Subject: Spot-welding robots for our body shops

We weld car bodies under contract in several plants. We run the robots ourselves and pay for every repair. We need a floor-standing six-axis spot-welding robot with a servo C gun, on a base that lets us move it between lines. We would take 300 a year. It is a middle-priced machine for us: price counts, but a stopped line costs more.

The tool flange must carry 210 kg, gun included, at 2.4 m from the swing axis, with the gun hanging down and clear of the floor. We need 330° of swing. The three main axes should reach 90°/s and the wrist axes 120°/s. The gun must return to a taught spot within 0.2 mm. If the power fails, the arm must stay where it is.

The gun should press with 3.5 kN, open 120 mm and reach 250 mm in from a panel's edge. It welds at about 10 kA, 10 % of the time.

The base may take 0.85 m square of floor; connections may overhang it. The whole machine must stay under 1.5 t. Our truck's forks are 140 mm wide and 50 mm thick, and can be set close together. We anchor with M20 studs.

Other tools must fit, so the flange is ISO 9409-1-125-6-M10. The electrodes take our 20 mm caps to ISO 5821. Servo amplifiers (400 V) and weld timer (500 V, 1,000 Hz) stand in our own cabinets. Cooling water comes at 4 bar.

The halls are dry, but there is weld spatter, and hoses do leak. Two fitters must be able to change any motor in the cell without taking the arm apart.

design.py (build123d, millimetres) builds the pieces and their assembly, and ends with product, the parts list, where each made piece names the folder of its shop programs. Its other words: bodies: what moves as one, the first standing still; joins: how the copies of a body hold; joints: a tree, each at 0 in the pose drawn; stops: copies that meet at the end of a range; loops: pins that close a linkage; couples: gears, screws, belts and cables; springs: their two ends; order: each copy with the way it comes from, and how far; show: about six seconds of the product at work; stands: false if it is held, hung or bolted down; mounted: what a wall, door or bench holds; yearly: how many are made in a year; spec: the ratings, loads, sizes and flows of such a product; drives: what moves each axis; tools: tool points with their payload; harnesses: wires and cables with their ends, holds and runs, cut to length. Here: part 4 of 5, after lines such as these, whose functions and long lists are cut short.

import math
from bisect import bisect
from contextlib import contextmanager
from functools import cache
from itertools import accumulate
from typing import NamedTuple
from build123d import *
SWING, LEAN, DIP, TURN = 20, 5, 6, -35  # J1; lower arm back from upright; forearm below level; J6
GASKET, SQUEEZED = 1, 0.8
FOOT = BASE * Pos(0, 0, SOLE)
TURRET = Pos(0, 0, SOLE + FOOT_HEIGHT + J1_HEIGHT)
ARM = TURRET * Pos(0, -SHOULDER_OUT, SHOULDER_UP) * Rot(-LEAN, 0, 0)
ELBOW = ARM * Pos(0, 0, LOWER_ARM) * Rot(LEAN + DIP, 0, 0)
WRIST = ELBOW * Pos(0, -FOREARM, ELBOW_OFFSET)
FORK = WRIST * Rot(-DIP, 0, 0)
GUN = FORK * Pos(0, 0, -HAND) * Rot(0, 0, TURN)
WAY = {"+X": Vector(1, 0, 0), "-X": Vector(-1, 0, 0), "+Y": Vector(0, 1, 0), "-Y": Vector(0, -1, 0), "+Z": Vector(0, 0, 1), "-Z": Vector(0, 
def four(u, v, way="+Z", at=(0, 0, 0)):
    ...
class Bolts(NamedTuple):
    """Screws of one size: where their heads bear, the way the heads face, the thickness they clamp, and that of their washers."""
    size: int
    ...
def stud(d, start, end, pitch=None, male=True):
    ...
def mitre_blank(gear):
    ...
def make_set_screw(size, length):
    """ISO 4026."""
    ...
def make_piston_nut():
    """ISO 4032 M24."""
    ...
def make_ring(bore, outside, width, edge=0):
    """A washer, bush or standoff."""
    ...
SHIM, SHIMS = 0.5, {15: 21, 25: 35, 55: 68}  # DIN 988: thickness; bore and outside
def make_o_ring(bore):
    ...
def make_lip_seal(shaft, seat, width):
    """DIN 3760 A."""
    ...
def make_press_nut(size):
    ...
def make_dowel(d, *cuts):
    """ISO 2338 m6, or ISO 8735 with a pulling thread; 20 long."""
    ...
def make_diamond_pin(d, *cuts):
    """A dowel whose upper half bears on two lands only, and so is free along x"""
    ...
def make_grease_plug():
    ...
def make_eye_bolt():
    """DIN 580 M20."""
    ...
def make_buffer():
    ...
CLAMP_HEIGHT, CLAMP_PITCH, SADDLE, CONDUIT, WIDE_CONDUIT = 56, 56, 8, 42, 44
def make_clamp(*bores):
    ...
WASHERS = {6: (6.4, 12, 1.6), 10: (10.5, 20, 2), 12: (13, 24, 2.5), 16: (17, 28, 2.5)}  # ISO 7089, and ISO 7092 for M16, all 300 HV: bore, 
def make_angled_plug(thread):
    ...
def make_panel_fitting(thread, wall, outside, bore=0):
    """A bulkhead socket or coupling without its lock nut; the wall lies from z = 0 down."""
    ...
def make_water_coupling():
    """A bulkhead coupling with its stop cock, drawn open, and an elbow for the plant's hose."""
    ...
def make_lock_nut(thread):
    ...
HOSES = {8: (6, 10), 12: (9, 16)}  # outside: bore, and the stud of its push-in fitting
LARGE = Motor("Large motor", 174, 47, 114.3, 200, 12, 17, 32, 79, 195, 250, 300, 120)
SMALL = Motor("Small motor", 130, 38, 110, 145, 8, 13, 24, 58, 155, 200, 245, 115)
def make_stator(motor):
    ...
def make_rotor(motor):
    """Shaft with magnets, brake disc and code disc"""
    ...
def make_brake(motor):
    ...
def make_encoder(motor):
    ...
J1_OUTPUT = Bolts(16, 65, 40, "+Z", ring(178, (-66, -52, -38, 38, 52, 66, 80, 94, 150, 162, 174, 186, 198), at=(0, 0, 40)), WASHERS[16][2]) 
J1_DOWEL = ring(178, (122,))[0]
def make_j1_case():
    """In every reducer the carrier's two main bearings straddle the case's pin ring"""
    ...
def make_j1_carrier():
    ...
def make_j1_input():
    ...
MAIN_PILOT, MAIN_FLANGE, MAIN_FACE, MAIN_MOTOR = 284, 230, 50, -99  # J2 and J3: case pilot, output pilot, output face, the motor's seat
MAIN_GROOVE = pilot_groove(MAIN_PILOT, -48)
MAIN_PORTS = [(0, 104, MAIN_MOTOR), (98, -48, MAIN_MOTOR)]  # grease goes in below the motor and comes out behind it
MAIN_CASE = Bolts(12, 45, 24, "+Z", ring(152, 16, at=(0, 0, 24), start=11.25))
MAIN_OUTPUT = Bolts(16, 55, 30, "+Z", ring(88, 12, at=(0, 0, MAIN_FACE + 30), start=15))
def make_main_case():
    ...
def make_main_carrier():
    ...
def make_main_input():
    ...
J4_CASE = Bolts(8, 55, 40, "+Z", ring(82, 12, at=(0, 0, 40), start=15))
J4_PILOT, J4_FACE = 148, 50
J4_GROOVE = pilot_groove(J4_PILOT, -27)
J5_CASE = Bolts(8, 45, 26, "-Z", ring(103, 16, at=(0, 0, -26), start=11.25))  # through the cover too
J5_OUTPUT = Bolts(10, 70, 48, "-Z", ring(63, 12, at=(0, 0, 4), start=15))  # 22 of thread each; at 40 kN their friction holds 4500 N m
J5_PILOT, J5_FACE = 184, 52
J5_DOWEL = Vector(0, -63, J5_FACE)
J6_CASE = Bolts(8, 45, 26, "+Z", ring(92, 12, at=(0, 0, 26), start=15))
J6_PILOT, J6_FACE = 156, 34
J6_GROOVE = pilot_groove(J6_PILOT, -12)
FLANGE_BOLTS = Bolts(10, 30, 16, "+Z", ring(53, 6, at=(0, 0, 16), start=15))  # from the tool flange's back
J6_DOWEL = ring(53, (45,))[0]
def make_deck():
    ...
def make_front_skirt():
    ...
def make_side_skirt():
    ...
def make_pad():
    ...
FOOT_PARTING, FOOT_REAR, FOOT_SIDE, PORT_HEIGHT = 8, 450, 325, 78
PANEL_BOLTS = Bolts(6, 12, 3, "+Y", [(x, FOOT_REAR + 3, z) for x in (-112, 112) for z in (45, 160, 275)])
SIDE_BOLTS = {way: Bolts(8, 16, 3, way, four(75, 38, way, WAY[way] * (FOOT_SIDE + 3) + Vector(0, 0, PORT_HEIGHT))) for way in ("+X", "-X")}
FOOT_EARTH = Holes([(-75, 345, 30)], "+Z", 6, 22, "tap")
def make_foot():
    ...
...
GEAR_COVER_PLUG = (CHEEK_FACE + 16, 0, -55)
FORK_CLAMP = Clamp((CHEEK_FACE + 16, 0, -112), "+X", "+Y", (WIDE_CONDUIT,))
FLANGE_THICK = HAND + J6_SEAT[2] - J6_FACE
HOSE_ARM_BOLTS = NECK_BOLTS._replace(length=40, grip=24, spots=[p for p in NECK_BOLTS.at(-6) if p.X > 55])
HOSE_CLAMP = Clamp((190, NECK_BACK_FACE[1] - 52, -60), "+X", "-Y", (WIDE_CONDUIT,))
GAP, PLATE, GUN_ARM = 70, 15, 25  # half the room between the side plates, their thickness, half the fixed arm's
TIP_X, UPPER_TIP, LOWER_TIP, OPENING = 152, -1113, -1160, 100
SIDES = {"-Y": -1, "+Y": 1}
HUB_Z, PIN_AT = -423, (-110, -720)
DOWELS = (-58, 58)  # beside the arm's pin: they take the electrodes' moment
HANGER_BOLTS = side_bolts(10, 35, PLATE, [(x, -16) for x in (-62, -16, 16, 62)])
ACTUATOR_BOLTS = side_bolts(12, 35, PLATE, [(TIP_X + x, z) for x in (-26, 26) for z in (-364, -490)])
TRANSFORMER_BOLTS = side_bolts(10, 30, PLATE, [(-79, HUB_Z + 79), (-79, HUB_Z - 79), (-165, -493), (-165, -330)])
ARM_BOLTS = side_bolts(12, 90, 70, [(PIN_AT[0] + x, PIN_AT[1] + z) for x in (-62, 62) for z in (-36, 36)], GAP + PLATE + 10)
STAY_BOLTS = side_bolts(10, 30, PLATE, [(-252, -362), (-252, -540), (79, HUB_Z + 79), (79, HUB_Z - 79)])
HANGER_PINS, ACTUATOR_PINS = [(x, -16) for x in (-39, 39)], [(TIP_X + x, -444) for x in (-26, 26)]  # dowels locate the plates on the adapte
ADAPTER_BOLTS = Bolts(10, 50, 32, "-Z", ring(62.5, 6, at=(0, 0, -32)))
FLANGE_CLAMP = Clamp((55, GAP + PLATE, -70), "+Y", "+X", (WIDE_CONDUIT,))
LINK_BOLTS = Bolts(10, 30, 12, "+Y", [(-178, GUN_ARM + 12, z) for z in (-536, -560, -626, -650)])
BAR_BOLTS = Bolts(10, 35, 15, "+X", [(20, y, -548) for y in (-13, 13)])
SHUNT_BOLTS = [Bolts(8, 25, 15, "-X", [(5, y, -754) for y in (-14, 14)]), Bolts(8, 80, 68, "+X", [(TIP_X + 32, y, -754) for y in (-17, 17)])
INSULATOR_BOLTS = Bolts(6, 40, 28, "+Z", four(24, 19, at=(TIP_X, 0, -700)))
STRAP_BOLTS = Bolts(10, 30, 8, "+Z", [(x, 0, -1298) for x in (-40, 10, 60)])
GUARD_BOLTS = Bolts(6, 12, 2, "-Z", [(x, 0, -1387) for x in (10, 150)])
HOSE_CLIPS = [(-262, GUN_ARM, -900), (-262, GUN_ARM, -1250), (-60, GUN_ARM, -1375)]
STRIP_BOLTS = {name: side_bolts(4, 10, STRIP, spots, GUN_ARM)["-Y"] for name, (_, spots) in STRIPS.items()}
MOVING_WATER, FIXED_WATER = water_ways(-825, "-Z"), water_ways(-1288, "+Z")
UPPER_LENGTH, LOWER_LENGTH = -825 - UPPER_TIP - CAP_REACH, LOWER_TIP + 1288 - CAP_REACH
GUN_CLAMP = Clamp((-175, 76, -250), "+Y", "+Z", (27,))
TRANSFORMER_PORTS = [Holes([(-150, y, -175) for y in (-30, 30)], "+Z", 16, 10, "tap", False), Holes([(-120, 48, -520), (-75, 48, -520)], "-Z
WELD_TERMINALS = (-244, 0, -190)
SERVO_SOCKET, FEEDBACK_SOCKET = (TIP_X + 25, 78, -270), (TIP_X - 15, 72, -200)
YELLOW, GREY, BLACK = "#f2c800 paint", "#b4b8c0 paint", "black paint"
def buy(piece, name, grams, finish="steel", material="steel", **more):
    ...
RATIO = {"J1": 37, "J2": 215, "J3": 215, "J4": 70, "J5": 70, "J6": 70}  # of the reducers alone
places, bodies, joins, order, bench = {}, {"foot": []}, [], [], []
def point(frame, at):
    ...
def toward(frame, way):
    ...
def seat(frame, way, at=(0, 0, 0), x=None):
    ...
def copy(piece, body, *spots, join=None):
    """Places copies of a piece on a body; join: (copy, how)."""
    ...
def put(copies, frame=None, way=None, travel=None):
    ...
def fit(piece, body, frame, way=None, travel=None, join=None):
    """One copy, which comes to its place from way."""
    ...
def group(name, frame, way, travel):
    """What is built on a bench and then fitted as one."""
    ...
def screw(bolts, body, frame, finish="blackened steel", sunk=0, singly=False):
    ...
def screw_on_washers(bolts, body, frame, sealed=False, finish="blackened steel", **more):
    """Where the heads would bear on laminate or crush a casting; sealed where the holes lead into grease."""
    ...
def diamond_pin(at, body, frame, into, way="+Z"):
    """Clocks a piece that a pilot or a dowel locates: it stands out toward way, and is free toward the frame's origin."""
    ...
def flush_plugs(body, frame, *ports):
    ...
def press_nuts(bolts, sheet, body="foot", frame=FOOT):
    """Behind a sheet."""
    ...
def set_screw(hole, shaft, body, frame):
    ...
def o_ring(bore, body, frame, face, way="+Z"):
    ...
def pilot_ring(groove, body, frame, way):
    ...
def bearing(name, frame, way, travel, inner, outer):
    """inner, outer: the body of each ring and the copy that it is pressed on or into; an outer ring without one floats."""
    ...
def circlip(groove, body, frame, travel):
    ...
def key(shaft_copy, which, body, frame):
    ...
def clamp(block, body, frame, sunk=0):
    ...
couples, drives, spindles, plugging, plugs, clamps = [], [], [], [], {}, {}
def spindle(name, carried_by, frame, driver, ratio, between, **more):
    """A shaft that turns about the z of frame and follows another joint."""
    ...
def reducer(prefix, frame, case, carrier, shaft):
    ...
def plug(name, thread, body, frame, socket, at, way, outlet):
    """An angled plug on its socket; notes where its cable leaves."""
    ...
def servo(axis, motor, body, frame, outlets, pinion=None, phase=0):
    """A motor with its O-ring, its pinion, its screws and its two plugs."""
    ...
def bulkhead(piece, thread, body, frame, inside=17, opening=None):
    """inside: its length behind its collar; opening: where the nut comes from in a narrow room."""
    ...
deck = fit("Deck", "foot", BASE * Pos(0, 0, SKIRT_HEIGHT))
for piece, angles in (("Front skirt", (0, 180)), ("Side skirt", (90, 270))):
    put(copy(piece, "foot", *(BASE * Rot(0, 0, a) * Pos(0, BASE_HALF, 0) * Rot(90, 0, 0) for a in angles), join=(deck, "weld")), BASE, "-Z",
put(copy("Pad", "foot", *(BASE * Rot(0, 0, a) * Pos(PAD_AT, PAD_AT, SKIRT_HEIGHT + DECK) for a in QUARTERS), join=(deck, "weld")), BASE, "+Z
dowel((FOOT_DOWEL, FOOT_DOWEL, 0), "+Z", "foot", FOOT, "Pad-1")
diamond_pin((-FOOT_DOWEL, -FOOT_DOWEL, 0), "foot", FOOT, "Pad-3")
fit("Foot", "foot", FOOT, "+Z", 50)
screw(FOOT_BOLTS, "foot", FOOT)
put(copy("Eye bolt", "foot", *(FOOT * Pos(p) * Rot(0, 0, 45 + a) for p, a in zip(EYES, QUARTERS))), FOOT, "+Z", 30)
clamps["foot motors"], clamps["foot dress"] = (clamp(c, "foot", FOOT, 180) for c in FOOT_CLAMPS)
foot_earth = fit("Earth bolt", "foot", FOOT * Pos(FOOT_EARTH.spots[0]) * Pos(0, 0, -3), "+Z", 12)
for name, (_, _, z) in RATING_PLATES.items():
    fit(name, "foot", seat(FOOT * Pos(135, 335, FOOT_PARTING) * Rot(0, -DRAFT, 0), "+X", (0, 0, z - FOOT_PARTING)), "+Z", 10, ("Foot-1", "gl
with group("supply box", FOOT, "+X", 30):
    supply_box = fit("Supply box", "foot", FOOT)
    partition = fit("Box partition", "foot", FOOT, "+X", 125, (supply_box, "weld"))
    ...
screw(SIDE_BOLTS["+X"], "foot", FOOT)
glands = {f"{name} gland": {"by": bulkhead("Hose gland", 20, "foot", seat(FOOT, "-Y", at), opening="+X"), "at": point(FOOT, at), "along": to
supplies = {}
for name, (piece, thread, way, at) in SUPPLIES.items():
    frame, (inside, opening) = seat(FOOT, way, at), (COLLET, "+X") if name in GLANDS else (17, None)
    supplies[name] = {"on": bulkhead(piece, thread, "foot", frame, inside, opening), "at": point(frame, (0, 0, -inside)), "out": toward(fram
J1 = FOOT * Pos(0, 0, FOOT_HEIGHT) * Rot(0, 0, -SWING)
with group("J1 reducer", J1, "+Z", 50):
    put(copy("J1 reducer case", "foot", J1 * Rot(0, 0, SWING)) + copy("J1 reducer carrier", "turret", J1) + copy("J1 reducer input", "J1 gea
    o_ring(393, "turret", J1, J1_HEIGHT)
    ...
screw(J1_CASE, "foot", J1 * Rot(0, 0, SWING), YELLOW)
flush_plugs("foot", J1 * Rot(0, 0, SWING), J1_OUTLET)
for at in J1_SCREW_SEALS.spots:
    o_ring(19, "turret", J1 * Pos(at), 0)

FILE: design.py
with group("turret", TURRET, "+Z", 100):  # its pin is pressed in on the bench, and slips into the reducer's carrier
    diamond_pin(J1_DOWEL, "turret", TURRET, fit("Turret", "turret", TURRET), "-Z")
screw_on_washers(J1_OUTPUT, "turret", TURRET, finish=YELLOW)
fit("Grease plug", "turret", TURRET * Pos(J1_PLUG), "+Z", 15)
servo("J1", LARGE, "turret", seat(TURRET, "-Z", J1_MOTOR, "+Y"), ("+Z", "+Y"), J1_PINION, 180 / J1_PINION.teeth)
spindle("J1 gear", "turret", J1, "J1", RATIO["J1"], ["J1 reducer input-1", "J1 reducer carrier-1"], unit=True)
spindle("J1 rotor", "turret", TURRET * Pos(J1_MOTOR), "J1 gear", -CENTRE_GEAR.teeth / J1_PINION.teeth, ["J1 pinion-1", "Centre gear-1"])

def main_joint(axis, housing, body, frame):
    """J2 and J3 are built alike: the reducer's case in the housing, its carrier on the lower arm."""
    with group(f"{axis} reducer", frame, "+Z", 135):
        pair = reducer("Arm", frame, body, "lower arm", (f"{axis} rotor", frame * Rot(0, 0, 90)))
        pilot_ring(MAIN_GROOVE, body, frame, "-Z")
    screw(MAIN_CASE, body, frame)
    fit("Lip seal 50", body, frame * Pos(0, 0, -88), "-Z", 30, (housing, "press"))
    for at in MAIN_PORTS:
        fit("Grease plug", body, seat(frame, "-Z", at), "+Z", 20)
    servo(axis, LARGE, body, frame * Pos(0, 0, MAIN_MOTOR) * Rot(0, 0, 90), ("-Y", "-Y") if axis == "J2" else ("+Y", "+Y"))
    o_ring(208, "lower arm", frame, MAIN_FACE)
    spindle(f"{axis} rotor", body, frame, axis, -RATIO[axis], pair, unit=True)


# J2 and balancer
J2 = seat(ARM, "-X", HUBS[0][0])
main_joint("J2", "Turret-1", "turret", seat(TURRET, "-X", J2_SEAT))
places["Arm reducer carrier"][0] = J2
arm = fit("Lower arm", "lower arm", ARM, "-X", 60)
screw(MAIN_OUTPUT, "lower arm", J2, YELLOW)
for at, way in J2_BUFFERS:
    fit("Buffer", "turret", seat(TURRET, way, at), "+Z", 25)
for hole in J3_BUFFERS:
    fit("Buffer", "lower arm", seat(ARM, hole.way, hole.spots[0]), "+Z", 25)
for name, at in zip(("tail", "corner"), TAILS):
    with group(f"{name} clamp", TURRET, "+Y", 300):
        fit("Tail bracket", "turret", TURRET * Pos(at))
        clamps[name] = clamp(TAIL_CLAMP, "turret", TURRET * Pos(at))
    screw(TAIL_BOLTS, "turret", TURRET * Pos(at))
HEAD_FRAME, ROD = CAN * Pos(0, 0, CAN_FRONT), CAN * Pos(0, 0, ROD_START)
with group("balancer", CAN, "+Z", 420):
    fit("Balancer rod", "balancer rod", ROD)
    fit("Piston", "balancer rod", ROD * Pos(0, 0, ROD_LENGTH + 10), "+Z", 60)
    fit("Piston nut", "balancer rod", ROD * Pos(0, 0, ROD_LENGTH + 30), "+Z", 30)
    for name in SPRINGS:
        fit(name, "balancer", HEAD_FRAME * Pos(0, 0, 5), "-Z", 540)
    can = fit("Balancer can", "balancer", CAN, "+Z", 470)
    for way in ("+X", "-X"):
        fit("Bush", "balancer", seat(CAN, way) * Pos(0, 0, CAN_BOSS - 30), "+Z", 35, (can, "press"))
    with group("balancer head", CAN, "-Z", 140):  # closed under a press
        head = fit("Balancer head", "balancer", HEAD_FRAME)
        fit("Bush", "balancer", HEAD_FRAME * Pos(0, 0, -22), "-Z", 35, (head, "press"))
    screw(HEAD_BOLTS, "balancer", HEAD_FRAME, YELLOW)
    eye = fit("Rod eye", "balancer rod", ROD * Pos(0, 0, -EYE_LENGTH), "-Z", 40)
    fit("Bush", "balancer rod", seat(ROD, "+X", (-15, 0, -EYE_LENGTH)), "+Z", 45, (eye, "press"))
    fit("Balancer lid", "balancer", CAN * Pos(0, 0, CAN_TAIL), "+Z", 10)
    screw(CAN_LID_BOLTS, "balancer", CAN * Pos(0, 0, CAN_TAIL), YELLOW)
for way in ("+X", "-X"):
    fit("Trunnion pin", "turret", seat(TURRET, way, TRUNNION), "+Z", 80)
    screw(TRUNNION_BOLTS, "turret", seat(TURRET, way, TRUNNION), YELLOW)
fit("Crank pin", "lower arm", seat(ARM, "-X", (CRANK_FACE, CRANK.Y, CRANK.Z)), "+Z", 145)
screw(CRANK_BOLTS, "lower arm", seat(ARM, "-X", (CRANK_FACE, CRANK.Y, CRANK.Z)), YELLOW)

# J3
J3 = seat(ARM, "-X", HUBS[1][0])
with group("elbow", ELBOW, "+X", 60):
    fit("Elbow housing", "forearm", ELBOW)
    main_joint("J3", "Elbow housing-1", "forearm", seat(ELBOW, "-X", J3_SEAT))
places["Arm reducer carrier"][1] = J3
screw(MAIN_OUTPUT, "lower arm", J3, YELLOW)

# wrist and forearm
LOWER_PHASE, SMALL_HALF = 180 / LOWER_SPUR.teeth, 180 / SMALL_MITRE.teeth  # each gear stands with a gap toward its mate's tooth
SHAFTS = seat(WRIST, "+Y")
J5_INPUT = seat(WRIST, "-X") * Rot(0, 0, 180 / LARGE_MITRE.teeth)
UPPER_CROSS = seat(WRIST, "+X") * Rot(0, 0, SMALL_HALF)
LOWER_PHASE -= (DIP + SMALL_HALF) * UPPER_SPUR.teeth / LOWER_SPUR.teeth
LOWER_CROSS = seat(FORK, "+X", (0, 0, -SPUR_CENTRES), "-Z") * Rot(0, 0, LOWER_PHASE)
J6_INPUT = seat(FORK, "-Z", (0, 0, -SPUR_CENTRES)) * Rot(0, 0, SMALL_HALF - LOWER_PHASE)
J4, J5, J6 = seat(WRIST, "-Y", (0, J4_SEAT, 0)), seat(FORK, "+X", J5_SEAT), seat(FORK, "-Z", J6_SEAT)
CAP_FRAME, COVER_FRAME, PLATE_FRAME = WRIST * Pos(0, -SQUEEZED, 0), FORK * Pos(SQUEEZED, 0, 0), ELBOW * Pos(0, -SQUEEZED, 0)  # on their gaskets
FLANGE, ROOT_FRAME, TURNED_ROUND = seat(GUN, "-Z", (0, 0, FLANGE_THICK)), seat(ELBOW, "-Y", ROOT), Rot(180, 0, 0)


def cartridge(which, body, sleeve_frame, shaft_frame, bolts, sealed=False):
    """A cross shaft on two taper roller bearings in its sleeve; the screw at its end clamps shim, inner rings, spacer and spur gear.
    The sealed one brings the fork's bearing with it, and is pushed home by that bearing's outer ring."""
    turning = f"{which.lower()} cross shaft"
    shaft = f"Cross shaft-{len(places.get('Cross shaft', [])) + 1}"
    with group(turning, sleeve_frame, "+Z", 125):
        sleeve = fit(f"{which} sleeve", body, sleeve_frame)
        if sealed:
            bearing("6817", shaft_frame * Pos(0, 0, SEAL_TRACK[1]), "-Z", 65, (body, sleeve), ("fork", "Fork-1"))
            pilot_ring(SLEEVE_GROOVE, body, sleeve_frame, "-Z")
        bearing("30202", sleeve_frame * Pos(0, 0, NOSE), "-Z", 15, (turning, shaft), (body, sleeve))
        fit("Cross spacer", turning, shaft_frame * Pos(0, 0, NOSE + CROSS_WIDTH), "+Z", 60)
        bearing("30202", sleeve_frame * Pos(0, 0, CROSS_END) * TURNED_ROUND, "-Z", 25, (turning, shaft), (body, sleeve))
        fit("Shim 15", turning, shaft_frame * Pos(0, 0, NOSE - SHIM), "-Z", 5)
        fit("Cross shaft", turning, shaft_frame, "-Z", 95)
        key(shaft, 0, turning, shaft_frame)
    if sealed:
        screw_on_washers(bolts, body, sleeve_frame, sealed)
    else:
        screw(bolts, body, sleeve_frame)
    fit(f"{which} spur", turning, shaft_frame, "+Z", 45, (shaft, "press"))
    fit("End washer M5", turning, shaft_frame * Pos(0, 0, 128), "+Z", 10)
    screw(Bolts(5, 12, 3, "+Z", [(0, 0, 131)]), turning, shaft_frame)


def rear_bearing(axis, outer):
    """Pressed up to its shaft's shoulder."""
    bearing(REAR_BEARINGS[axis], SHAFTS * Pos(0, 0, SHOULDERS[axis]), "+Z", 130, (f"{axis} shaft", f"{axis} shaft-1"), outer)


def wheel(axis):
    """Pressed on behind its shaft's rear bearing, while an anvil backs the shaft's front end."""
    key(f"{axis} shaft-1", 1, f"{axis} shaft", SHAFTS)
    fit(f"{axis} wheel", f"{axis} shaft", SHAFTS * Pos(0, 0, WHEEL_AT[axis]), "+Z", 115, (f"{axis} shaft-1", "press"))
    set_screw(WHEELS[axis].holes[0], WHEELS[axis].shaft, f"{axis} shaft", SHAFTS * Pos(0, 0, WHEEL_AT[axis]))


o_ring(ROOT_PILOT, "forearm", ROOT_FRAME, 0)
with group("forearm", WRIST, "-Y", 140):
    fit("Wrist body", "wrist", WRIST)
    bearing("6911", SHAFTS * Pos(0, 0, J5_BEARING), "-Z", 110, ("J5 shaft", "J5 drive gear-1"), ("wrist", "Wrist body-1"))
    circlip(WRIST_GROOVE, "wrist", WRIST, 95)
    with group("J4 reducer", WRIST, "+Y", 20):
        pair = reducer("J4", J4, "forearm", "wrist", ("J4 shaft", J4))
        o_ring(95, "wrist", J4, J4_FACE)
        pilot_ring(J4_GROOVE, "forearm", J4, "-Z")
    spindle("J4 shaft", "forearm", SHAFTS * Pos(0, 0, WHEEL_AT["J4"]), "J4", RATIO["J4"], pair, unit=True)
    screw_on_washers(NECK_BOLTS._replace(spots=[p for p in NECK_BOLTS.spots if p.X < 55]), "wrist", WRIST, finish=YELLOW, singly=True)
    with group("inner shafts", WRIST, "-Y", 1100):
        hub = fit("J5 drive gear", "J5 shaft", SHAFTS)
        bearing("32905", SHAFTS * Pos(0, 0, NOSE_END) * TURNED_ROUND, "+Z", 65, ("J6 shaft", "J6 drive gear-1"), ("J5 shaft", hub))
        fit("Cup spacer", "J5 shaft", SHAFTS * Pos(0, 0, NOSE + NOSE_WIDTH), "-Z", 55)
        fit("Cone spacer", "J6 shaft", SHAFTS * Pos(0, 0, NOSE + NOSE_WIDTH), "-Z", 55)
        bearing("32905", SHAFTS * Pos(0, 0, NOSE), "-Z", 25, ("J6 shaft", "J6 drive gear-1"), ("J5 shaft", hub))
        fit("Shim 25", "J6 shaft", SHAFTS * Pos(0, 0, NOSE - SHIM), "-Z", 15)
        nose = fit("J6 drive gear", "J6 shaft", SHAFTS, "-Z", 65)
        with group("J6 shaft", SHAFTS, "+Z", 80):
            fit("J6 shaft", "J6 shaft", SHAFTS, join=(nose, "press"))
            fit("Thrust washer", "J6 shaft", SHAFTS * Pos(0, 0, NOSE_END), "-Z", 45)
            key("J6 shaft-1", 0, "J6 shaft", SHAFTS)
        toe = seat(SHAFTS, "-Z", (0, 0, mitre_blank(J6_DRIVE)[0][1]))
        fit("End washer M5", "J6 shaft", toe, "+Z", 10)
        screw(Bolts(5, 45, 3, "+Z", [(0, 0, 3)]), "J6 shaft", toe)
        with group("J5 shaft", SHAFTS, "+Z", 960):
            key(fit("J5 shaft", "J5 shaft", SHAFTS, join=(hub, "press")), 0, "J5 shaft", SHAFTS)
        set_screw(J5_DRIVE.cuts[0], 30, "J5 shaft", SHAFTS)
        fit("Shim 55", "J5 shaft", SHAFTS * Pos(0, 0, J5_BEARING - SHIM), "+Z", 1005)
    with group("forearm tube", ROOT_FRAME, "-Z", 730):  # all that is pressed goes on before the shaft slips into the reducer
        fit("Forearm", "forearm", ROOT_FRAME)
        fit("Lip seal 58", "forearm", ROOT_FRAME * Pos(0, 0, BULKHEAD - 9), "+Z", 65, ("Forearm-1", "press"))
        flush_plugs("forearm", ROOT_FRAME, *J4_PORTS)
        with group("J4 shaft", WRIST, "+Y", 730):
            key(fit("J4 shaft", "J4 shaft", SHAFTS), 0, "J4 shaft", SHAFTS)
            rear_bearing("J4", ("forearm", "Forearm-1"))
        circlip(ROOT_GROOVE, "forearm", ROOT_FRAME, 115)  # this bearing locates its shaft
        wheel("J4")
    screw(J4_CASE, "forearm", J4, singly=True)
    fit("Hose arm", "wrist", WRIST, "+X", 40)
    screw(HOSE_ARM_BOLTS, "wrist", WRIST, YELLOW)
    for inner, around in (("J5", "J4 shaft"), ("J6", "J5 shaft")):
        rear_bearing(inner, (around, None))
        wheel(inner)
    flush_plugs("wrist", WRIST, J5_OUTLET)
    fit("Cap gasket", "wrist", WRIST, "-Y", 40)
    fit("Wrist cap", "wrist", CAP_FRAME, "-Y", 40)
    screw(CAP_BOLTS, "wrist", CAP_FRAME, YELLOW)
    bench[-1].append({"put": copy("Fork", "fork", FORK), "path": [[-10.5, 0, 0], [0, 0, -200]]})
    with group("J5 reducer", J5, "-Z", 110):
        reducer("J5", J5, "fork", "wrist", ("J5 input", J5_INPUT * Pos(0, 0, -J5_SEAT[0]) * TURNED_ROUND))
        places["J5 reducer carrier"][0] = seat(WRIST, "+X", J5_SEAT)
        o_ring(143, "wrist", J5, J5_FACE)
        diamond_pin(J5_DOWEL, "wrist", seat(WRIST, "+X", J5_SEAT), "J5 reducer carrier-1")
        fit("Large mitre gear", "J5 input", J5_INPUT, "-Z", 45)
        set_screw(LARGE_MITRE.cuts[0], 30, "J5 input", J5_INPUT)
    screw(J5_OUTPUT, "wrist", seat(WRIST, "+X", J5_SEAT), sunk=20)
    o_ring(175, "fork", J5, -16, "-Z")
    fit("J5 cover", "fork", seat(J5, "-Z", (0, 0, -16)), "+Z", 20)
    screw(J5_CASE, "fork", J5, YELLOW)
    fit("Grease plug", "fork", seat(J5, "-Z", (0, -45, -36)), "+Z", 15)
    spindle("J5 input", "wrist", J5_INPUT * Pos(0, 0, 100), "J5", RATIO["J5"], ["J5 reducer input-1", "J5 reducer case-1"], unit=True)
    spindle("J5 shaft", "wrist", SHAFTS * Pos(0, 0, 52), "J5 input", -1, ["J5 drive gear-1", "Large mitre gear-1"])
    fit("Lip seal 80", "fork", seat(FORK, "+X", (SEAL_TRACK[1] - 8, 0, 0)), "+Z", 65, ("Fork-1", "press"))
    cartridge("Upper", "wrist", seat(WRIST, "+X"), UPPER_CROSS, UPPER_SLEEVE_BOLTS, sealed=True)
    cartridge("Lower", "fork", seat(FORK, "+X", (0, 0, -SPUR_CENTRES)), LOWER_CROSS, LOWER_SLEEVE_BOLTS)
    fit("Cover gasket", "fork", FORK, "+X", 20)
    fit("Gear cover", "fork", COVER_FRAME, "+X", 20)
    screw(COVER_BOLTS, "fork", COVER_FRAME, YELLOW)
    fit("Grease plug", "fork", seat(COVER_FRAME, "+X", GEAR_COVER_PLUG), "+Z", 15)
    with group("J6 reducer", J6, "+Z", 60):
        pair = reducer("J6", J6, "fork", "gun", ("J6 input", J6_INPUT * Pos(0, 0, -J6_SEAT[2] - SPUR_CENTRES)))
        places["J6 reducer carrier"][0] = FLANGE * Pos(0, 0, -J6_FACE)
        diamond_pin(J6_DOWEL, "gun", FLANGE, "J6 reducer carrier-1")
        pilot_ring(J6_GROOVE, "fork", J6, "-Z")
        fit("Small mitre gear", "J6 input", J6_INPUT, "-Z", 35)
        set_screw(SMALL_MITRE.cuts[0], 15, "J6 input", J6_INPUT)
    screw(J6_CASE, "fork", J6, YELLOW)
    flush_plugs("fork", FORK, *FORK_PORTS)
    with group("tool flange", FLANGE, "+Z", 20):
        diamond_pin((0, 62.5, 0), "gun", GUN * TURNED_ROUND, fit("Tool flange", "gun", FLANGE))
    screw(FLANGE_BOLTS, "gun", FLANGE)
    spindle("J6 input", "fork", J6_INPUT * Pos(0, 0, 60), "J6", RATIO["J6"], pair, unit=True)
    spindle("lower cross shaft", "fork", LOWER_CROSS * Pos(0, 0, 70), "J6 input", -1, ["Cross shaft-2", "Small mitre gear-1"])
    spindle("upper cross shaft", "wrist", UPPER_CROSS * Pos(0, 0, 70), "lower cross shaft", -LOWER_SPUR.teeth / UPPER_SPUR.teeth, ["Upper spur-1", "Lower spur-1"])
    spindle("J6 shaft", "wrist", SHAFTS * Pos(0, 0, 38), "upper cross shaft", -1, ["J6 drive gear-1", "Cross shaft-1"])
screw_on_washers(ROOT_BOLTS, "forearm", ROOT_FRAME, finish=YELLOW, singly=True)
flush_plugs("forearm", ELBOW, GEARBOX_OUTLET)
fit("Grease plug", "forearm", seat(ELBOW, "-Y", GEARBOX_PLUG), "+Z", 15)
for axis, sockets, outlets in (("J6", "+X", ("+Z", "+Y")), ("J5", "+X", ("+Y", "+Y")), ("J4", "+Z", ("+Z", "+Y"))):
    servo(axis, SMALL, "forearm", seat(ELBOW, "-Y", WRIST_MOTORS[axis], sockets), outlets, PINIONS[axis], 180 / PINIONS[axis].teeth)
    spindle(f"{axis} rotor", "forearm", seat(ELBOW, "+Y", WRIST_MOTORS[axis]), f"{axis} shaft", -WHEELS[axis].teeth / PINIONS[axis].teeth, [f"{axis} pinion-1", f"{axis} wheel-1"])

# welding gun
fittings = {}


def hose_fittings(name, ports, body, size=8):
    for k, at in enumerate(ports.spots):
        frame = seat(GUN, ports.way, at)
        fittings[f"{name}{k + 1}"] = {"on": fit(f"Hose fitting {size}", body, frame, "+Z", 10), "by": "fitting", "at": point(frame, (0, 0, 20)), "out": toward(frame, "+Z")}


def electrode_set(which, holder, body, water, length):
    frame = seat(GUN, water[0].way, water[0].spots[0])
    fit(f"{which} lance", body, frame, "+Z", 50, (holder, "solder"))
    shank = fit(f"{which} electrode", body, frame, "+Z", length + 25, (holder, "press"))
    fit("Cap", body, frame * Pos(0, 0, length), "+Z", 12, (shank, "press"))
    hose_fittings(which.lower(), water[3], body)


fit("Gun adapter", "gun", GUN, "-Z", 20)
screw(ADAPTER_BOLTS, "gun", GUN)
with group("gun", GUN, "-Z", 50):
    fit("Transformer", "gun", GUN)
    hose_fittings("top", TRANSFORMER_PORTS[0], "gun", 12)
    hose_fittings("manifold", TRANSFORMER_PORTS[1], "gun")
    fit("Shunt bar", "gun", GUN, "+X", 20)
    screw(BAR_BOLTS, "gun", GUN)
    put(copy("Shunt fixed end", "gun", GUN) + copy("Shunt foils", "gun", GUN) + copy("Shunt moving end", "electrode", GUN), GUN, "+X", 20)
    screw(SHUNT_BOLTS[0], "gun", GUN)
    with group("fixed arm", GUN, "-Y", 150):
        fit("Fixed arm", "gun", GUN)
        fit("Arm pin", "gun", seat(GUN, "-Y", (PIN_AT[0], 0, PIN_AT[1])), "+Z", 125, ("Fixed arm-1", "glue"))
        for x in DOWELS:
            fit("Arm dowel", "gun", seat(GUN, "-Y", (PIN_AT[0] + x, 0, PIN_AT[1])), "+Z", 125, ("Fixed arm-1", "glue"))
        holder = fit("Fixed holder", "gun", GUN, "+Z", 50)
        screw(STRAP_BOLTS, "gun", GUN, sunk=10)
        electrode_set("Lower", holder, "gun", FIXED_WATER, LOWER_LENGTH)
        for name, bolts in STRIP_BOLTS.items():
            fit(name, "gun", GUN, "-Y", 10)
            screw(bolts, "gun", GUN)
        fit("Tip guard", "gun", GUN, "-Z", 85)
        screw(GUARD_BOLTS, "gun", GUN)
        put(copy("Hose clip", "gun", *(seat(GUN, "+Y", at, "+X" if at[0] < -200 else "+Z") for at in HOSE_CLIPS)), GUN, "+Y", 10)
        screw(Bolts(5, 12, 3, "+Y", [Vector(at) + (0, 3, 0) for at in HOSE_CLIPS]), "gun", GUN)
    fit("Arm link", "gun", GUN, "+Y", 50)
    screw(LINK_BOLTS, "gun", GUN)
    for way, side in SIDES.items():
        fit("Arm spacer", "gun", seat(GUN, way, (PIN_AT[0], side * GUN_ARM, PIN_AT[1])), "+Z", 75)
        put(copy("Side plate", "gun", GUN * Pos(0, (side > 0) * (2 * GAP + PLATE), 0)), GUN, way, 30)
        screw(TRANSFORMER_BOLTS[way], "gun", GUN)
        fit("Clamp pad", "gun", seat(GUN, way, (PIN_AT[0], side * (GAP + PLATE), PIN_AT[1])), "+Z", 15)
        screw_on_washers(ARM_BOLTS[way], "gun", GUN)
        if side < 0:
            put(copy("Stay", "gun", *(seat(GUN, "+Y", (x, 0, z)) for x, _, z in STAY_BOLTS[way].spots)), GUN, "+Y", 150)
        screw(STAY_BOLTS[way], "gun", GUN)
    with group("actuator", GUN, "+X", 140):
        put(copy("Actuator", "gun", GUN) + copy("Actuator encoder", "gun", GUN) + copy("Actuator rod", "electrode", GUN * Pos(TIP_X, 0, -700)))
        fit("Rod insulator", "electrode", GUN, "-Z", 25)
        with group("upper holder", GUN, "-Z", 20):
            electrode_set("Upper", fit("Moving holder", "electrode", GUN), "electrode", MOVING_WATER, UPPER_LENGTH)
        screw_on_washers(INSULATOR_BOLTS, "electrode", GUN, singly=True)
    for way in SIDES:
        screw(ACTUATOR_BOLTS[way], "gun", GUN)
    screw(SHUNT_BOLTS[1], "electrode", GUN)
for way in SIDES:
    screw(HANGER_BOLTS[way], "gun", GUN)
for k, (way, side) in enumerate(SIDES.items()):
    spots, in_plate = [seat(GUN, way, (x, side * (GAP - 8), z)) for x, z in HANGER_PINS + ACTUATOR_PINS], (f"Side plate-{k + 1}", "press")
    relieved = [spot * Pos(0, 0, 20) * TURNED_ROUND for spot in spots[1::2]]  # the second of each pair
    put(copy("Small dowel", "gun", *spots[::2], join=in_plate) + copy("Diamond pin 8", "gun", *relieved, join=in_plate), GUN, way, 25)
plug("gun servo", 23, "gun", GUN, "Actuator-1", SERVO_SOCKET, "+Y", "-Z")
plug("gun feedback", 12, "gun", GUN, "Actuator-1", FEEDBACK_SOCKET, "+Y", "-Z")

# brackets and clamps; the harnesses are laid after these, and the covers go on last
fit("Cable mast", "turret", TURRET, "+Z", 20)
screw(MAST_BOLTS, "turret", TURRET)
clamps["mast"] = clamp(MAST_CLAMP, "turret", TURRET)
clamps["horn"] = clamp(HORN_CLAMP, "turret", TURRET)
fit("Arm cover", "lower arm", ARM, "-X", 10)
screw(ARM_COVER_BOLTS, "lower arm", ARM, YELLOW)
arm_earth = fit("Earth bolt", "lower arm", seat(ARM, "-X", ARM_EARTH.spots[0]) * Pos(0, 0, -3), "+Z", 12)
clamps["arm low"], clamps["arm high"] = (clamp(c, "lower arm", ARM) for c in ARM_CLAMPS)
fit("Cable bridge", "forearm", ELBOW, "+Z", 170)
screw(BRIDGE_BOLTS, "forearm", ELBOW)
fit("Conduit bracket", "forearm", ELBOW, "+Z", 20)
screw(CONDUIT_BRACKET_BOLTS, "forearm", ELBOW)
fit("Cable guard", "forearm", ELBOW, "-X", 20)
screw(CABLE_GUARD_BOLTS, "forearm", ELBOW)
clamps["bridge"], clamps["bridge end"] = (clamp(c, "forearm", ELBOW) for c in BRIDGE_CLAMPS)
IO_BOX = seat(ELBOW, "+X", IO_BOX_AT)
buy("Signal box", "end-effector input and output box 24 V", 2200, "#c4c4c0 paint", "aluminium", threads=stud(12, (-11, 0, 55), (-2, 0, 55), 1))
fit("Signal box", "forearm", IO_BOX, "+Z", 20)
screw(IO_BOX_BOLTS, "forearm", IO_BOX)
plug("box", 12, "forearm", IO_BOX, "Signal box-1", (-2, 0, 55), "+X", "+Y")
fit("Plate gasket", "forearm", ELBOW, "-Y", 10)
with group("socket plate", PLATE_FRAME, "-Y", 20):
    press_nuts(SPARE_COVER_BOLTS.moved("-Y", SPARE_COVER_AT), fit("Socket plate", "forearm", PLATE_FRAME), "forearm", PLATE_FRAME)
    fit("Spare cover", "forearm", seat(PLATE_FRAME, "-Y", SPARE_COVER_AT), "+Z", 10)
    screw(SPARE_COVER_BOLTS, "forearm", seat(PLATE_FRAME, "-Y", SPARE_COVER_AT))
    for at in SPARE_HOLES:
        bulkhead("Blanking plug", 23, "forearm", seat(PLATE_FRAME, "-Y", at))
screw(SOCKET_PLATE_BOLTS, "forearm", PLATE_FRAME)
tool_socket = bulkhead("Tool socket", 23, "forearm", seat(PLATE_FRAME, "-Y", TOOL_SOCKET))
clamps["wrist"] = clamp(HOSE_CLAMP, "wrist", WRIST)
clamps["fork"] = clamp(FORK_CLAMP, "fork", COVER_FRAME)
clamps["flange"] = clamp(FLANGE_CLAMP, "gun", GUN)
clamps["gun"] = clamp(GUN_CLAMP, "gun", GUN)
order += plugging
BOARD = seat(FOOT, "-Y", BOARD_AT)
with group("panel", FOOT, "+Y", 60):
    panel = fit("Connector panel", "foot", FOOT)
    put(copy("Standoff", "foot", *(BOARD * Pos(p) for p in four(*BOARD_HOLES, at=(0, 0, -10))), join=(panel, "press")), BOARD, "-Z", 15)
    for bolts in PANEL_NUTS:
        press_nuts(bolts, panel)
    panel_earth = fit("Earth stud", "foot", seat(FOOT, "-Y", EARTH_AT), "+Z", 10, (panel, "press"))
    fit("Encoder board", "foot", BOARD, "+Z", 20)
    screw(Bolts(3, 6, 1.6, "+Z", four(*BOARD_HOLES, at=(0, 0, 1.6))), "foot", BOARD)
    for which, at in INLETS.items():
        put(copy(f"{which} inlet", "foot", seat(FOOT, "+Y", at)) + copy(f"{which} insert", "foot", seat(FOOT, "+Y", at)), FOOT, "+Y", 40)
        screw(INLET_BOLTS[which], "foot", seat(FOOT, "+Y", at))
    fit("Battery box", "foot", seat(FOOT, "+Y", BATTERY_AT), "+Z", 40)
    screw(BATTERY_BOLTS, "foot", seat(FOOT, "+Y", BATTERY_AT))
screw(PANEL_BOLTS, "foot", FOOT)
fit("J1 guard", "turret", TURRET, "+X", 30)
screw(J1_GUARD_BOLTS, "turret", TURRET)
fit("J2 guard", "turret", TURRET, "+X", 30)
screw(J2_GUARD_BOLTS, "turret", TURRET)
fit("Side cover", "foot", FOOT, "-X", 10)
screw(SIDE_BOLTS["-X"], "foot", FOOT)
fit("Lid gasket", "foot", FOOT, "+X", 10)
fit("Supply lid", "foot", FOOT * Pos(SQUEEZED, 0, 0), "+X", 10)

screw(LID_BOLTS, "foot", FOOT * Pos(SQUEEZED, 0, 0))
with group("door", FOOT, "+X", 20):
    door_rim = fit("Door rim", "foot", FOOT)
    fit("Box door", "foot", FOOT, "+Y", 10, (door_rim, "weld"))
    press_nuts(DOOR_NUTS, door_rim)
    put(copy("Hinge", "foot", *(seat(FOOT, "+X", at) for at in HINGES)), FOOT, "+X", 10)
    screw(DOOR_NUTS, "foot", FOOT)
screw(SHROUD_NUTS, "foot", FOOT)
fit("Hood", "foot", FOOT, "+Y", 80)
for bolts in HOOD_BOLTS:
    screw(bolts, "foot", FOOT)


# ---------------------------------------------------------------- wiring
# The controller and the weld timer stand in cabinets of their own; the cables end at the foot. Their breakers and the amplifiers' overload trips guard all 400 and 500 V cores.
#   400 V from six servo amplifiers, 17 A to each of J1 to J3 and 6.7 A to each of J4 to J6, three times that for a second: motor inlet, Motors harness
#   24 V brakes from the brake relay, 1.1 A or 0.7 A each: the same cables. The cabinet's stop circuit opens the amplifiers' contactors and this relay, and the springs close every brake
#   5 V, 0.9 A, and a serial pair for each encoder: signal inlet, encoder board, Motors harness; four C cells keep the counts through a fuse and a diode
#   24 V, 1 A, the tool bus and the hand-broken contact of the stop circuit: signal inlet, encoder board with its fuse, signal box, tool socket
#   400 V, 3.5 A, brake and encoder of the gun, from the seventh amplifier: supply box, Dress pack
#   500 V 1000 Hz from the weld timer, 200 A at 10 % duty, which heats as 63 A; the transformer's thermostat back to the timer: supply box, Dress pack
#   cooling water, 10 l/min at 3.5 bar: 6 through the transformer, and beside it 4 through both electrodes in turn
# Through J1 the power cores lie loose in their sleeves, so that 0.48 m on the axis take its twist; their jackets and screens begin before the mast, and are earthed in the motors' plugs.
AXES = list(RATIO)
TIE_HEIGHT, JACKET_END = CLAMP_HEIGHT + SADDLE + 8, 30
BOX_NETS = ["+24V_TOOL", "0V_TOOL", "BUS_H", "BUS_L", "HAND_OK"]
INLET_NETS = ["+5V", "GND", *(f"{axis}_{line}" for axis in AXES for line in "AB"), "+24V", *BOX_NETS[1:], "SCREEN"]


def encoder_nets(axis):
    return ["+5V", "GND", f"{axis}_A", f"{axis}_B", "BACKUP"]


def inlet_pins(k):
    """Pins 1 to 12 of the motor inlet are those of 40 A; 43 and 44 are its earth terminals."""
    return [*range(4 * k + 1, 4 * k + 5), 25 + 2 * k, 26 + 2 * k]


M23_PINS = (1, 2, 6, 3, 4, 5)  # U, V, W, earth and the brake's pair in the standard 5 + PE servo insert, whose third contact leads and is bonded to the shell


def power_cores(axis, pins, mm2, amps):
    """Four cores of mm2 and a thinner pair for the brake: net, pin, colour, size, load."""
    nets = [f"{axis}_{net}" for net in ("U", "V", "W", "PE", "BRAKE", "BRAKE_0V")]
    return list(zip(nets, pins, ("brown", "black", "grey", "green-yellow", "red", "blue"), [mm2] * 4 + [0.75] * 2, [amps] * 3 + [0] + [1.1 if amps > 7 else 0.7] * 2))


def loose_cores(cores, start, end):
    return [[net, f"{start}.{pin}", f"{end}.{pin}", f"{mm2} mm2 flex 600 V {colour}", load] for net, pin, colour, mm2, load in cores]


def power_cable(cores, start, end, d, jacket="black"):
    return {"kind": f"6x{cores[0][3]} screened robot cable {jacket}", "d": d, "from": start, "to": end,
            "cores": [[net, str(pin), str(contact), f"{colour} {mm2} mm2", load] for contact, (net, pin, colour, mm2, load) in zip(M23_PINS, cores)]}


def signal_cable(nets, start, end, amps=0.15, jacket="black"):
    """The screen lies on the shell of each M12 plug; from the board, its drain wire is a sixth core."""
    cores = zip(nets, ("brown", "blue", "white", "black", "grey"), (amps, amps, 0.02, 0.02, 0.01))
    return {"kind": f"5x0.25 screened robot cable {jacket}", "d": 5.2, "from": start, "to": end,
            "cores": [[net, str(k + 1), str(k + 1), colour, load] for k, (net, colour, load) in enumerate(cores)] + [["SCREEN", "6", "8", "green", 0]] * start.startswith("board")}


def hose(colour, start, end, d=8):
    return {"kind": f"{colour} PU hose {d}x{HOSES[d][0]}", "d": d, "from": start, "to": end}


def end_on(part, by, frame, at, way, **more):
    return {"on": part, "by": by, "at": point(frame, at), "out": toward(frame, way), **more}


def held(side_of, tied=False):
    """Holds in the bores of the block clamps, or tied to their saddles. side_of: which bore of each clamp."""
    holds = {}
    for name, side in side_of.items():
        part, frame, block = clamps[name]
        at = Vector(block.at) + WAY[block.way] * (TIE_HEIGHT if tied else CLAMP_HEIGHT / 2) + (WAY[side] * CLAMP_PITCH / 2 if side else Vector())
        holds[name + " tie" * tied] = {"tie" if tied else "by": part, "at": point(frame, at), "along": toward(frame, block.along)}
    return holds


def breakout(frame, at, way):
    return {"at": point(frame, at), "along": toward(frame, way)}


def jacket_ends(side, height):
    return {"by": "strip", "body": "turret", **breakout(TURRET, Vector(MAST_CLAMP.at) + (side * CLAMP_PITCH / 2, -JACKET_END, height), "+Y")}


def run(start, length, end, frame=None, *led, cover=None):
    via = [start, length, *(point(frame, p) for p in led), end]
    return {"via": via, "cover": cover} if cover else via


CORRUGATED, WIDE_CORRUGATED = "conduit 32", "conduit 34"
INSERTS = {which: Vector(at) - (0, 12, 0) for which, at in INLETS.items()}
WELD_EARTH = "16 mm2 flex 600 V green-yellow"
WELD_CORES = [("WELD_U", 1, "25 mm2 flex 600 V black", 63), ("WELD_V", 2, "25 mm2 flex 600 V black", 63), ("THERMOSTAT", 4, "0.5 mm2 flex 600 V white", 0.1), ("THERMOSTAT_BACK", 5, "0.5 mm2 flex 600 V grey", 0.1)]
MOTOR_CORES = {axis: power_cores(axis, inlet_pins(k), *((4, 17) if k < 3 else (1, 6.7))) for k, axis in enumerate(AXES)}
GUN_CORES = power_cores("GUN", M23_PINS, 1.5, 3.5)
harnesses = [
    {"name": "Motors", "after": "Signal plug-8",
     "ends": {"power": end_on("Motor inlet-1", "heavy-duty 44", FOOT, INSERTS["Motor"], "-Y", drawn="Motor insert-1", amps=40, mm2=4, keyed="coding pins"),
              "earth": end_on(panel_earth, "ring M6", FOOT, Vector(EARTH_AT) - (0, 8, 0), "-Z", row=toward(FOOT, "-Y")),
              "foot earth": end_on(foot_earth, "ring M6", FOOT, Vector(FOOT_EARTH.spots[0]) + (0, 0, 5), "+X", row=toward(FOOT, "+Z")),
              "arm earth": end_on(arm_earth, "ring M6", ARM, Vector(ARM_EARTH.spots[0]) - (5, 0, 0), "+Y", row=toward(ARM, "-X")),
              "jackets": jacket_ends(1, CLAMP_HEIGHT / 2),
              **{f"board {k}": {"board": "Encoder board-1", "ref": f"J{k}", "keyed": "numbered, and cut to reach"} for k in range(1, 8)},
              **{name: end for name, end in plugs.items() if "gun" not in name}},
     "holds": {**held({"foot motors": None, "mast": "+X", "tail": "+Y", "corner": "+Y", "horn": "+Z", "arm low": "+Y", "arm high": "+Y", "bridge": "+Y", "bridge end": "+Y"}),
               "fan": breakout(FOOT, (-25, 330, 180), (0, 1, 1))},
     "runs": [
         run("power", 340, "foot motors", FOOT, (-20, 300, 125), cover="ties"), *(run(f"board {k}", 138, "fan") for k in range(1, 8)), run("fan", 230, "foot motors", cover="ties"),
         run("power", 180, "earth", FOOT, (-62, 380, 98), (-80, 425, 108)), run("power", 175, "foot earth", FOOT, (-30, 365, 70)), run("arm low", 150, "arm earth", ARM, (-410, 95, 385)),
         run("foot motors", 945, "jackets", TURRET, (-5, 25, -170), (8, 22, 70), (25, 22, 290), cover="sleeve"), run("jackets", JACKET_END, "mast", cover="sleeve"),
         run("mast", 425, "J1p", TURRET, (70, 240, 260), (130, 200, 165)), run("mast", 415, "J1e", TURRET, (120, 230, 360), (240, 140, 395)),
         run("mast", 755, "J2p", TURRET, (50, 225, 255), (58, 140, 180), (58, -80, 185), (150, -170, 230)),
         run("mast", 840, "J2e", TURRET, (50, 215, 260), (58, 140, 196), (58, -80, 200), (230, -170, 280)),
         run("mast", 650, "tail", TURRET, (50, 300, 220), (10, 445, 65), cover=CORRUGATED),
         run("tail", 202, "corner", cover=CORRUGATED), run("corner", 560, "horn", TURRET, (-510, 440, 55), (-535, 270, 120), cover=CORRUGATED),
         run("horn", 860, "arm low", TURRET, (-490, -150, 170), (-440, -265, 400), cover=CORRUGATED),
         run("arm low", 484, "arm high", cover=CORRUGATED),
         run("arm high", 905, "bridge", ELBOW, (-430, -10, 50), (-360, -150, 290), cover="sleeve"),
         run("bridge", 262, "bridge end", cover="sleeve"),
         run("bridge", 185, "J4p"), run("bridge", 365, "J4e", ELBOW, (-105, -200, 430), (-150, -50, 390)),
         run("bridge end", 285, "J5p", ELBOW, (179, -160, 440)), run("bridge end", 380, "J5e", ELBOW, (160, -170, 440), (145, -20, 400)),
         run("bridge end", 395, "J6p", ELBOW, (200, -245, 350), (195, -215, 220)), run("bridge end", 495, "J6e", ELBOW, (220, -170, 380), (200, -10, 260)),
         run("bridge end", 715, "J3p", ELBOW, (215, -240, 340), (200, -200, 80), (130, -150, -90)), run("bridge end", 685, "J3e", ELBOW, (225, -235, 340), (215, -180, 80)),
         run("bridge end", 205, "box", ELBOW, (200, -275, 405))],
     "wires": [*(["PE", f"power.{pin}", f"{end}.1", f"{mm2} mm2 flex green-yellow"] for pin, end, mm2 in ((43, "earth", 4), (44, "foot earth", 4), (37, "arm earth", 2.5))),
               *(wire for cores in MOTOR_CORES.values() for wire in loose_cores(cores, "power", "jackets"))],
     "cables": [*(power_cable(MOTOR_CORES[axis], "jackets", f"{axis}p", 12.6 if k < 3 else 8.6) for k, axis in enumerate(AXES)),
                *(signal_cable(encoder_nets(axis), f"board {k + 1}", f"{axis}e") for k, axis in enumerate(AXES)), signal_cable(BOX_NETS, "board 7", "box", 1)]},
    {"name": "Signal inlet", "after": "Signal insert-1",
     "ends": {"inlet": end_on("Signal inlet-1", "heavy-duty 42", FOOT, INSERTS["Signal"], "-Y", drawn="Signal insert-1", amps=10, keyed="coding pins"), "board": {"board": "Encoder board-1", "ref": "J8"}},
     "runs": [run("inlet", 215, "board", FOOT, (36, 360, 145))],
     "cables": [{"kind": "20x0.25 screened twisted-pair cable black", "d": 8.5, "from": "inlet", "to": "board",
                 "cores": [[net, str(k + 1), str(k + 1), ("white", "brown")[k % 2], 1 if net[0] in "+G0" else 0.02] for k, net in enumerate(INLET_NETS)]}]},
    {"name": "Battery", "after": "Battery box-1",
     "ends": {"cells": end_on("Battery box-1", "lead", FOOT, Vector(BATTERY_AT) - (0, 6, 0), "-Y"), "board": {"board": "Encoder board-1", "ref": "J9"}},
     "runs": [run("cells", 100, "board", FOOT, (48, 405, 225), cover="twisted")],
     "wires": [["BAT", "cells.1", "board.1", "AWG24 red", 0.01], ["GND", "cells.2", "board.2", "AWG24 black", 0.01]]},
    {"name": "Tool socket", "after": "Signal plug-8",
     "ends": {"box": end_on("Signal box-1", "lead", ELBOW, (235, -350, 205), "-Z"), "socket": end_on(tool_socket, "solder", ELBOW, Vector(TOOL_SOCKET) + (0, 17, 0), "+Y")},
     "runs": [run("box", 285, "socket", ELBOW, (215, -280, 60))],
     "cables": [signal_cable(BOX_NETS, "box", "socket", 1, jacket="red")]},
    {"name": "Dress pack", "after": "Signal plug-8",
     "ends": {**{name: {**end, "by": "fitting" if "water" in name else "ferrule" if name == "weld" else "solder"} for name, end in supplies.items()},
              "gun servo": plugs["gun servo"], "gun feedback": plugs["gun feedback"], "gun in": fittings["top1"], "gun out": fittings["top2"],
              "earth": end_on(box_earth, "ring M6", FOOT, Vector(BOX_EARTH.spots[0]) + (8, 0, 0), "+Y", row=toward(FOOT, "+X")),
              "jacket": jacket_ends(-1, TIE_HEIGHT),
              "primary": end_on("Transformer-1", "ferrule", GUN, WELD_TERMINALS, "+Z", row=toward(GUN, "+Y"), pitch=16)},
     "holds": {**held({"foot dress": None, "mast": "-X", "tail": "-Y", "corner": "-Y", "horn": "-Z", "arm low": "-Y", "arm high": "-Y", "bridge": "-Y", "bridge end": "-Y", "wrist": None, "fork": None, "flange": None, "gun": None}),
               **held({"foot dress": None, "mast": "-X", "tail": "-Y", "corner": "-Y", "horn": "-Z", "arm low": "-Y", "arm high": "-Y"}, tied=True),
               **glands, "fan": breakout(FOOT, (385, -95, 168), "+Y")},
     "runs": [
         run("weld", 76, "fan"), run("fan", 335, "foot dress", FOOT, (375, -25, 150), (320, -5, PORT_HEIGHT + 20), cover="sleeve"),
         *(run(name, 95, f"{name} gland") for name in GLANDS),
         *(run(f"{name} gland", 295, "foot dress", FOOT, (320, 0, PORT_HEIGHT + up)) for name, up in zip(GLANDS, (-18, 0))),
         run("servo", 310, "foot dress tie", FOOT, (375, 30, 150), (320, 18, PORT_HEIGHT + 25), cover="sleeve"), run("feedback", 290, "foot dress tie", FOOT, (375, 30, 108), (320, 18, PORT_HEIGHT + 12)),
         run("fan", 165, "earth", FOOT, (360, -45, 185)),
         run("foot dress", 835, "mast", TURRET, (0, -20, -190), (-18, -12, 70), (-20, 15, 290), cover="sleeve"),
         run("foot dress tie", 895, "jacket", TURRET, (28, 0, -170), (22, -20, 70), (-10, -15, 320), cover="sleeve"), run("jacket", JACKET_END, "mast tie", cover="sleeve"),
         run("mast", 595, "tail", TURRET, (-10, 280, 250), (-35, 400, 70), cover=CORRUGATED),
         run("mast tie", 670, "tail tie", TURRET, (5, 290, 320), (20, 380, 60), cover="sleeve"),
         run("tail", 202, "corner", cover=CORRUGATED), run("corner", 485, "horn", TURRET, (-490, 395, 30), (-525, 260, 68), cover=CORRUGATED),
         run("tail tie", 201, "corner tie", cover="sleeve"), run("corner tie", 515, "horn tie", TURRET, (-510, 400, -8), (-562, 250, 50)),
         run("horn", 925, "arm low", TURRET, (-490, -190, 115), (-440, -325, 390), cover=CORRUGATED),
         run("horn tie", 905, "arm low tie", TURRET, (-540, -170, 120), (-490, -315, 390)),
         run("arm low", 484, "arm high", cover=CORRUGATED), run("arm low tie", 490, "arm high tie"),
         run("arm high", 900, "bridge", ELBOW, (-440, -80, 50), (-365, -240, 270), (-270, -318, 385), cover="sleeve"), run("arm high tie", 965, "bridge", ELBOW, (-500, -110, 70), (-400, -300, 320)),
         run("bridge", 262, "bridge end", cover=WIDE_CORRUGATED),
         run("bridge end", 1750, "wrist", ELBOW, (340, -400, 390), (420, -620, 100), (290, -860, 20), cover=WIDE_CORRUGATED),
         run("wrist", 760, "fork", FORK, (300, -100, 70), (290, -230, -20), (200, -160, -110), cover="orange sleeve"),  # slack for the whole range of J5
         run("fork", 1760, "flange", FORK, (190, 380, -170), (0, 520, -280), (-130, 300, -310), cover=WIDE_CORRUGATED),  # winds round the flange as J6 turns
         run("flange", 660, "gun servo", GUN, (230, 112, -100), (300, 112, -250), (255, 115, -400)), run("flange", 690, "gun feedback", GUN, (220, 122, -105), (285, 125, -250), (220, 130, -375), (145, 115, -320)),
         run("flange", 690, "gun", GUN, (150, 150, -130), (60, 160, -300), (-100, 135, -380), cover="sleeve"),
         run("gun", 300, "primary", GUN, (-215, 50, -95), cover="sleeve"), run("gun", 310, "gun in", GUN, (-160, 30, -80)), run("gun", 275, "gun out", GUN, (-135, 85, -95))],
     "wires": [*([net, f"weld.{pin}", f"primary.{pin}", kind, amps] for net, pin, kind, amps in WELD_CORES),
               ["WELD_PE", "weld.3", "earth.1", WELD_EARTH], ["WELD_PE", "earth.1", "primary.3", WELD_EARTH], *loose_cores(GUN_CORES, "servo", "jacket")],
     "cables": [power_cable(GUN_CORES, "jacket", "gun servo", 9.6, jacket="orange"), signal_cable([f"GUN_{net}" for net in ("5V", "0V", "A", "B", "BACKUP")], "feedback", "gun feedback", jacket="green"),
                hose("green", "water in", "gun in", 12), hose("red", "water out", "gun out", 12)]},
    {"name": "Water feed", "ends": {"manifold": fittings["manifold2"], "upper": fittings["upper2"]},
     "runs": [run("manifold", 480, "upper", GUN, (-10, 50, -630), (90, 55, -640), (150, 130, -700))], "cables": [hose("green", "manifold", "upper")]},
    {"name": "Water return", "ends": {"upper": fittings["upper1"], "lower in": fittings["lower2"], "lower out": fittings["lower1"], "manifold": fittings["manifold1"]},
     "holds": {f"clip {k + 1}": {"tie": f"Hose clip-{k + 1}", "at": point(place, (18, 0, 15)), "along": toward(place, "+Y")} for k, place in enumerate(places["Hose clip"])},
     "runs": [run("upper", 555, "clip 1", GUN, (100, 140, -790), (-150, 100, -800)), run("manifold", 425, "clip 1", GUN, (-170, 50, -595), (-240, 45, -680)),
              run("clip 1", 350, "clip 2"), run("clip 2", 265, "clip 3", GUN, (-215, 40, -1335)), run("clip 3", 265, "lower in", GUN, (100, 100, -1345)), run("clip 3", 270, "lower out", GUN, (100, 100, -1325))],
     "cables": [hose("green", "upper", "lower in"), hose("green", "lower out", "manifold")]},
]


def axis(name, carried_by, moves, frame, way, low, high, now, at=(0, 0, 0)):
    """A robot axis; low, high and now are the controller's angles."""
    return {"name": name, "type": "hinge", "on": carried_by, "moves": moves, "at": point(frame, at), "axis": toward(frame, way), "range": [low - now, high - now]}


def copies(piece, shape):
    return [place * shape for place in places[piece]]


if __name__ == "__main__":
    assembly = Compound(children=[
        *copies("Deck", make_deck()),  # Deck
        *copies("Front skirt", make_front_skirt()),  # Front skirt
        *copies("Side skirt", make_side_skirt()),  # Side skirt
        *copies("Pad", make_pad()),  # Pad
        *copies("Dowel", make_dowel(10)),  # Dowel
        *copies("Diamond pin 10", make_diamond_pin(10)),  # Diamond pin 10
        *copies("Foot", make_foot()),  # Foot
        *copies("Eye bolt", make_eye_bolt()),  # Eye bolt
        *copies("Cable clamp 30", make_clamp(30)),  # Cable clamp 30
        *copies("Cable clamp 27", make_clamp(27)),  # Cable clamp 27
        *copies("Earth bolt", make_earth_stud(6, -5)),  # Earth bolt
        *copies("Rating plate", make_rating_plate("Rating plate")),  # Rating plate
        *copies("Number plate", make_rating_plate("Number plate")),  # Number plate
        *copies("Supply box", make_supply_box()),  # Supply box
        *copies("Box partition", make_box_partition()),  # Box partition
        *copies("Box plate", make_box_plate()),  # Box plate
        *copies("Box frame", make_box_frame()),  # Box frame
        *copies("Box shroud", make_box_shroud()),  # Box shroud
        *copies("Press nut M4", make_press_nut(4)),  # Press nut M4
        *copies("Press nut M5", make_press_nut(5)),  # Press nut M5
        *copies("Earth stud", make_earth_stud()),  # Earth stud
        *copies("Hose gland", make_panel_fitting(20, 3, 18, 12)),  # Hose gland
        *copies("Lock nut M20", make_lock_nut(20)),  # Lock nut M20
        *copies("Weld socket", make_panel_fitting(40, 3, 45)),  # Weld socket
        *copies("Lock nut M40", make_lock_nut(40)),  # Lock nut M40
        *copies("Water coupling", make_water_coupling()),  # Water coupling
        *copies("Lock nut M23", make_lock_nut(23)),  # Lock nut M23
        *copies("Panel socket", make_panel_fitting(23, 3, 24)),  # Panel socket
        *copies("Feedback socket", make_panel_fitting(16, 3, 20)),  # Feedback socket
        *copies("Lock nut M16", make_lock_nut(16)),  # Lock nut M16
        *copies("J1 reducer case", make_j1_case()),  # J1 reducer case
        *copies("J1 reducer carrier", make_j1_carrier()),  # J1 reducer carrier
        *copies("J1 reducer input", make_j1_input()),  # J1 reducer input
        *copies("O ring 393x3", make_o_ring(393)),  # O ring 393x3
        *copies("Centre gear", make_centre_gear()),  # Centre gear
        *copies("Cable tube", make_cable_tube()),  # Cable tube
        *copies("O ring 95x3", make_o_ring(95)),  # O ring 95x3
        *copies("Flush plug", make_set_screw(10, 8)),  # Flush plug
        *copies("O ring 19x3", make_o_ring(19)),  # O ring 19x3
        *copies("Turret", make_turret()),  # Turret
        *copies("Painted washer M16", make_ring(*WASHERS[16])),  # Painted washer M16
        *copies("Grease plug", make_grease_plug()),  # Grease plug
        *copies("Large motor stator", make_stator(LARGE)),  # Large motor stator
        *copies("Large motor rotor", make_rotor(LARGE)),  # Large motor rotor
        *copies("Large motor brake", make_brake(LARGE)),  # Large motor brake
        *copies("Large motor encoder", make_encoder(LARGE)),  # Large motor encoder
        *copies("O ring 120x3", make_o_ring(120)),  # O ring 120x3
        *copies("J1 pinion", make_j1_pinion()),  # J1 pinion
        *copies("End washer M8", make_ring(9, 38, 4)),  # End washer M8
        *copies("Power plug", make_angled_plug(23)),  # Power plug
        *copies("Signal plug", make_angled_plug(12)),  # Signal plug
        *copies("Arm reducer case", make_main_case()),  # Arm reducer case
        *copies("Arm reducer carrier", make_main_carrier()),  # Arm reducer carrier
        *copies("Arm reducer input", make_main_input()),  # Arm reducer input
        *copies("O ring 279x3", make_o_ring(279)),  # O ring 279x3
        *copies("Lip seal 50", make_lip_seal(50, 72, 8)),  # Lip seal 50
        *copies("O ring 208x3", make_o_ring(208)),  # O ring 208x3
        *copies("Lower arm", make_lower_arm()),  # Lower arm
        *copies("Buffer", make_buffer()),  # Buffer
        *copies("Tail bracket", make_tail_bracket()),  # Tail bracket
        *copies("Cable clamp 42 and 42", make_clamp(42, 42)),  # Cable clamp 42 and 42
        *copies("Balancer rod", make_balancer_rod()),  # Balancer rod
        *copies("Piston", make_piston()),  # Piston
        *copies("Piston nut", make_piston_nut()),  # Piston nut
        *copies("Outer spring", make_spring("Outer spring")),  # Outer spring
        *copies("Inner spring", make_spring("Inner spring")),  # Inner spring
        *copies("Core spring", make_spring("Core spring")),  # Core spring
        *copies("Balancer can", make_balancer_can()),  # Balancer can
        *copies("Bush", make_ring(40, 50.03, 30, 0.5)),  # Bush
        *copies("Balancer head", make_balancer_head()),  # Balancer head
        *copies("Rod eye", make_rod_eye()),  # Rod eye
        *copies("Balancer lid", make_balancer_lid()),  # Balancer lid
        *copies("Trunnion pin", make_trunnion_pin()),  # Trunnion pin
        *copies("Crank pin", make_crank_pin()),  # Crank pin
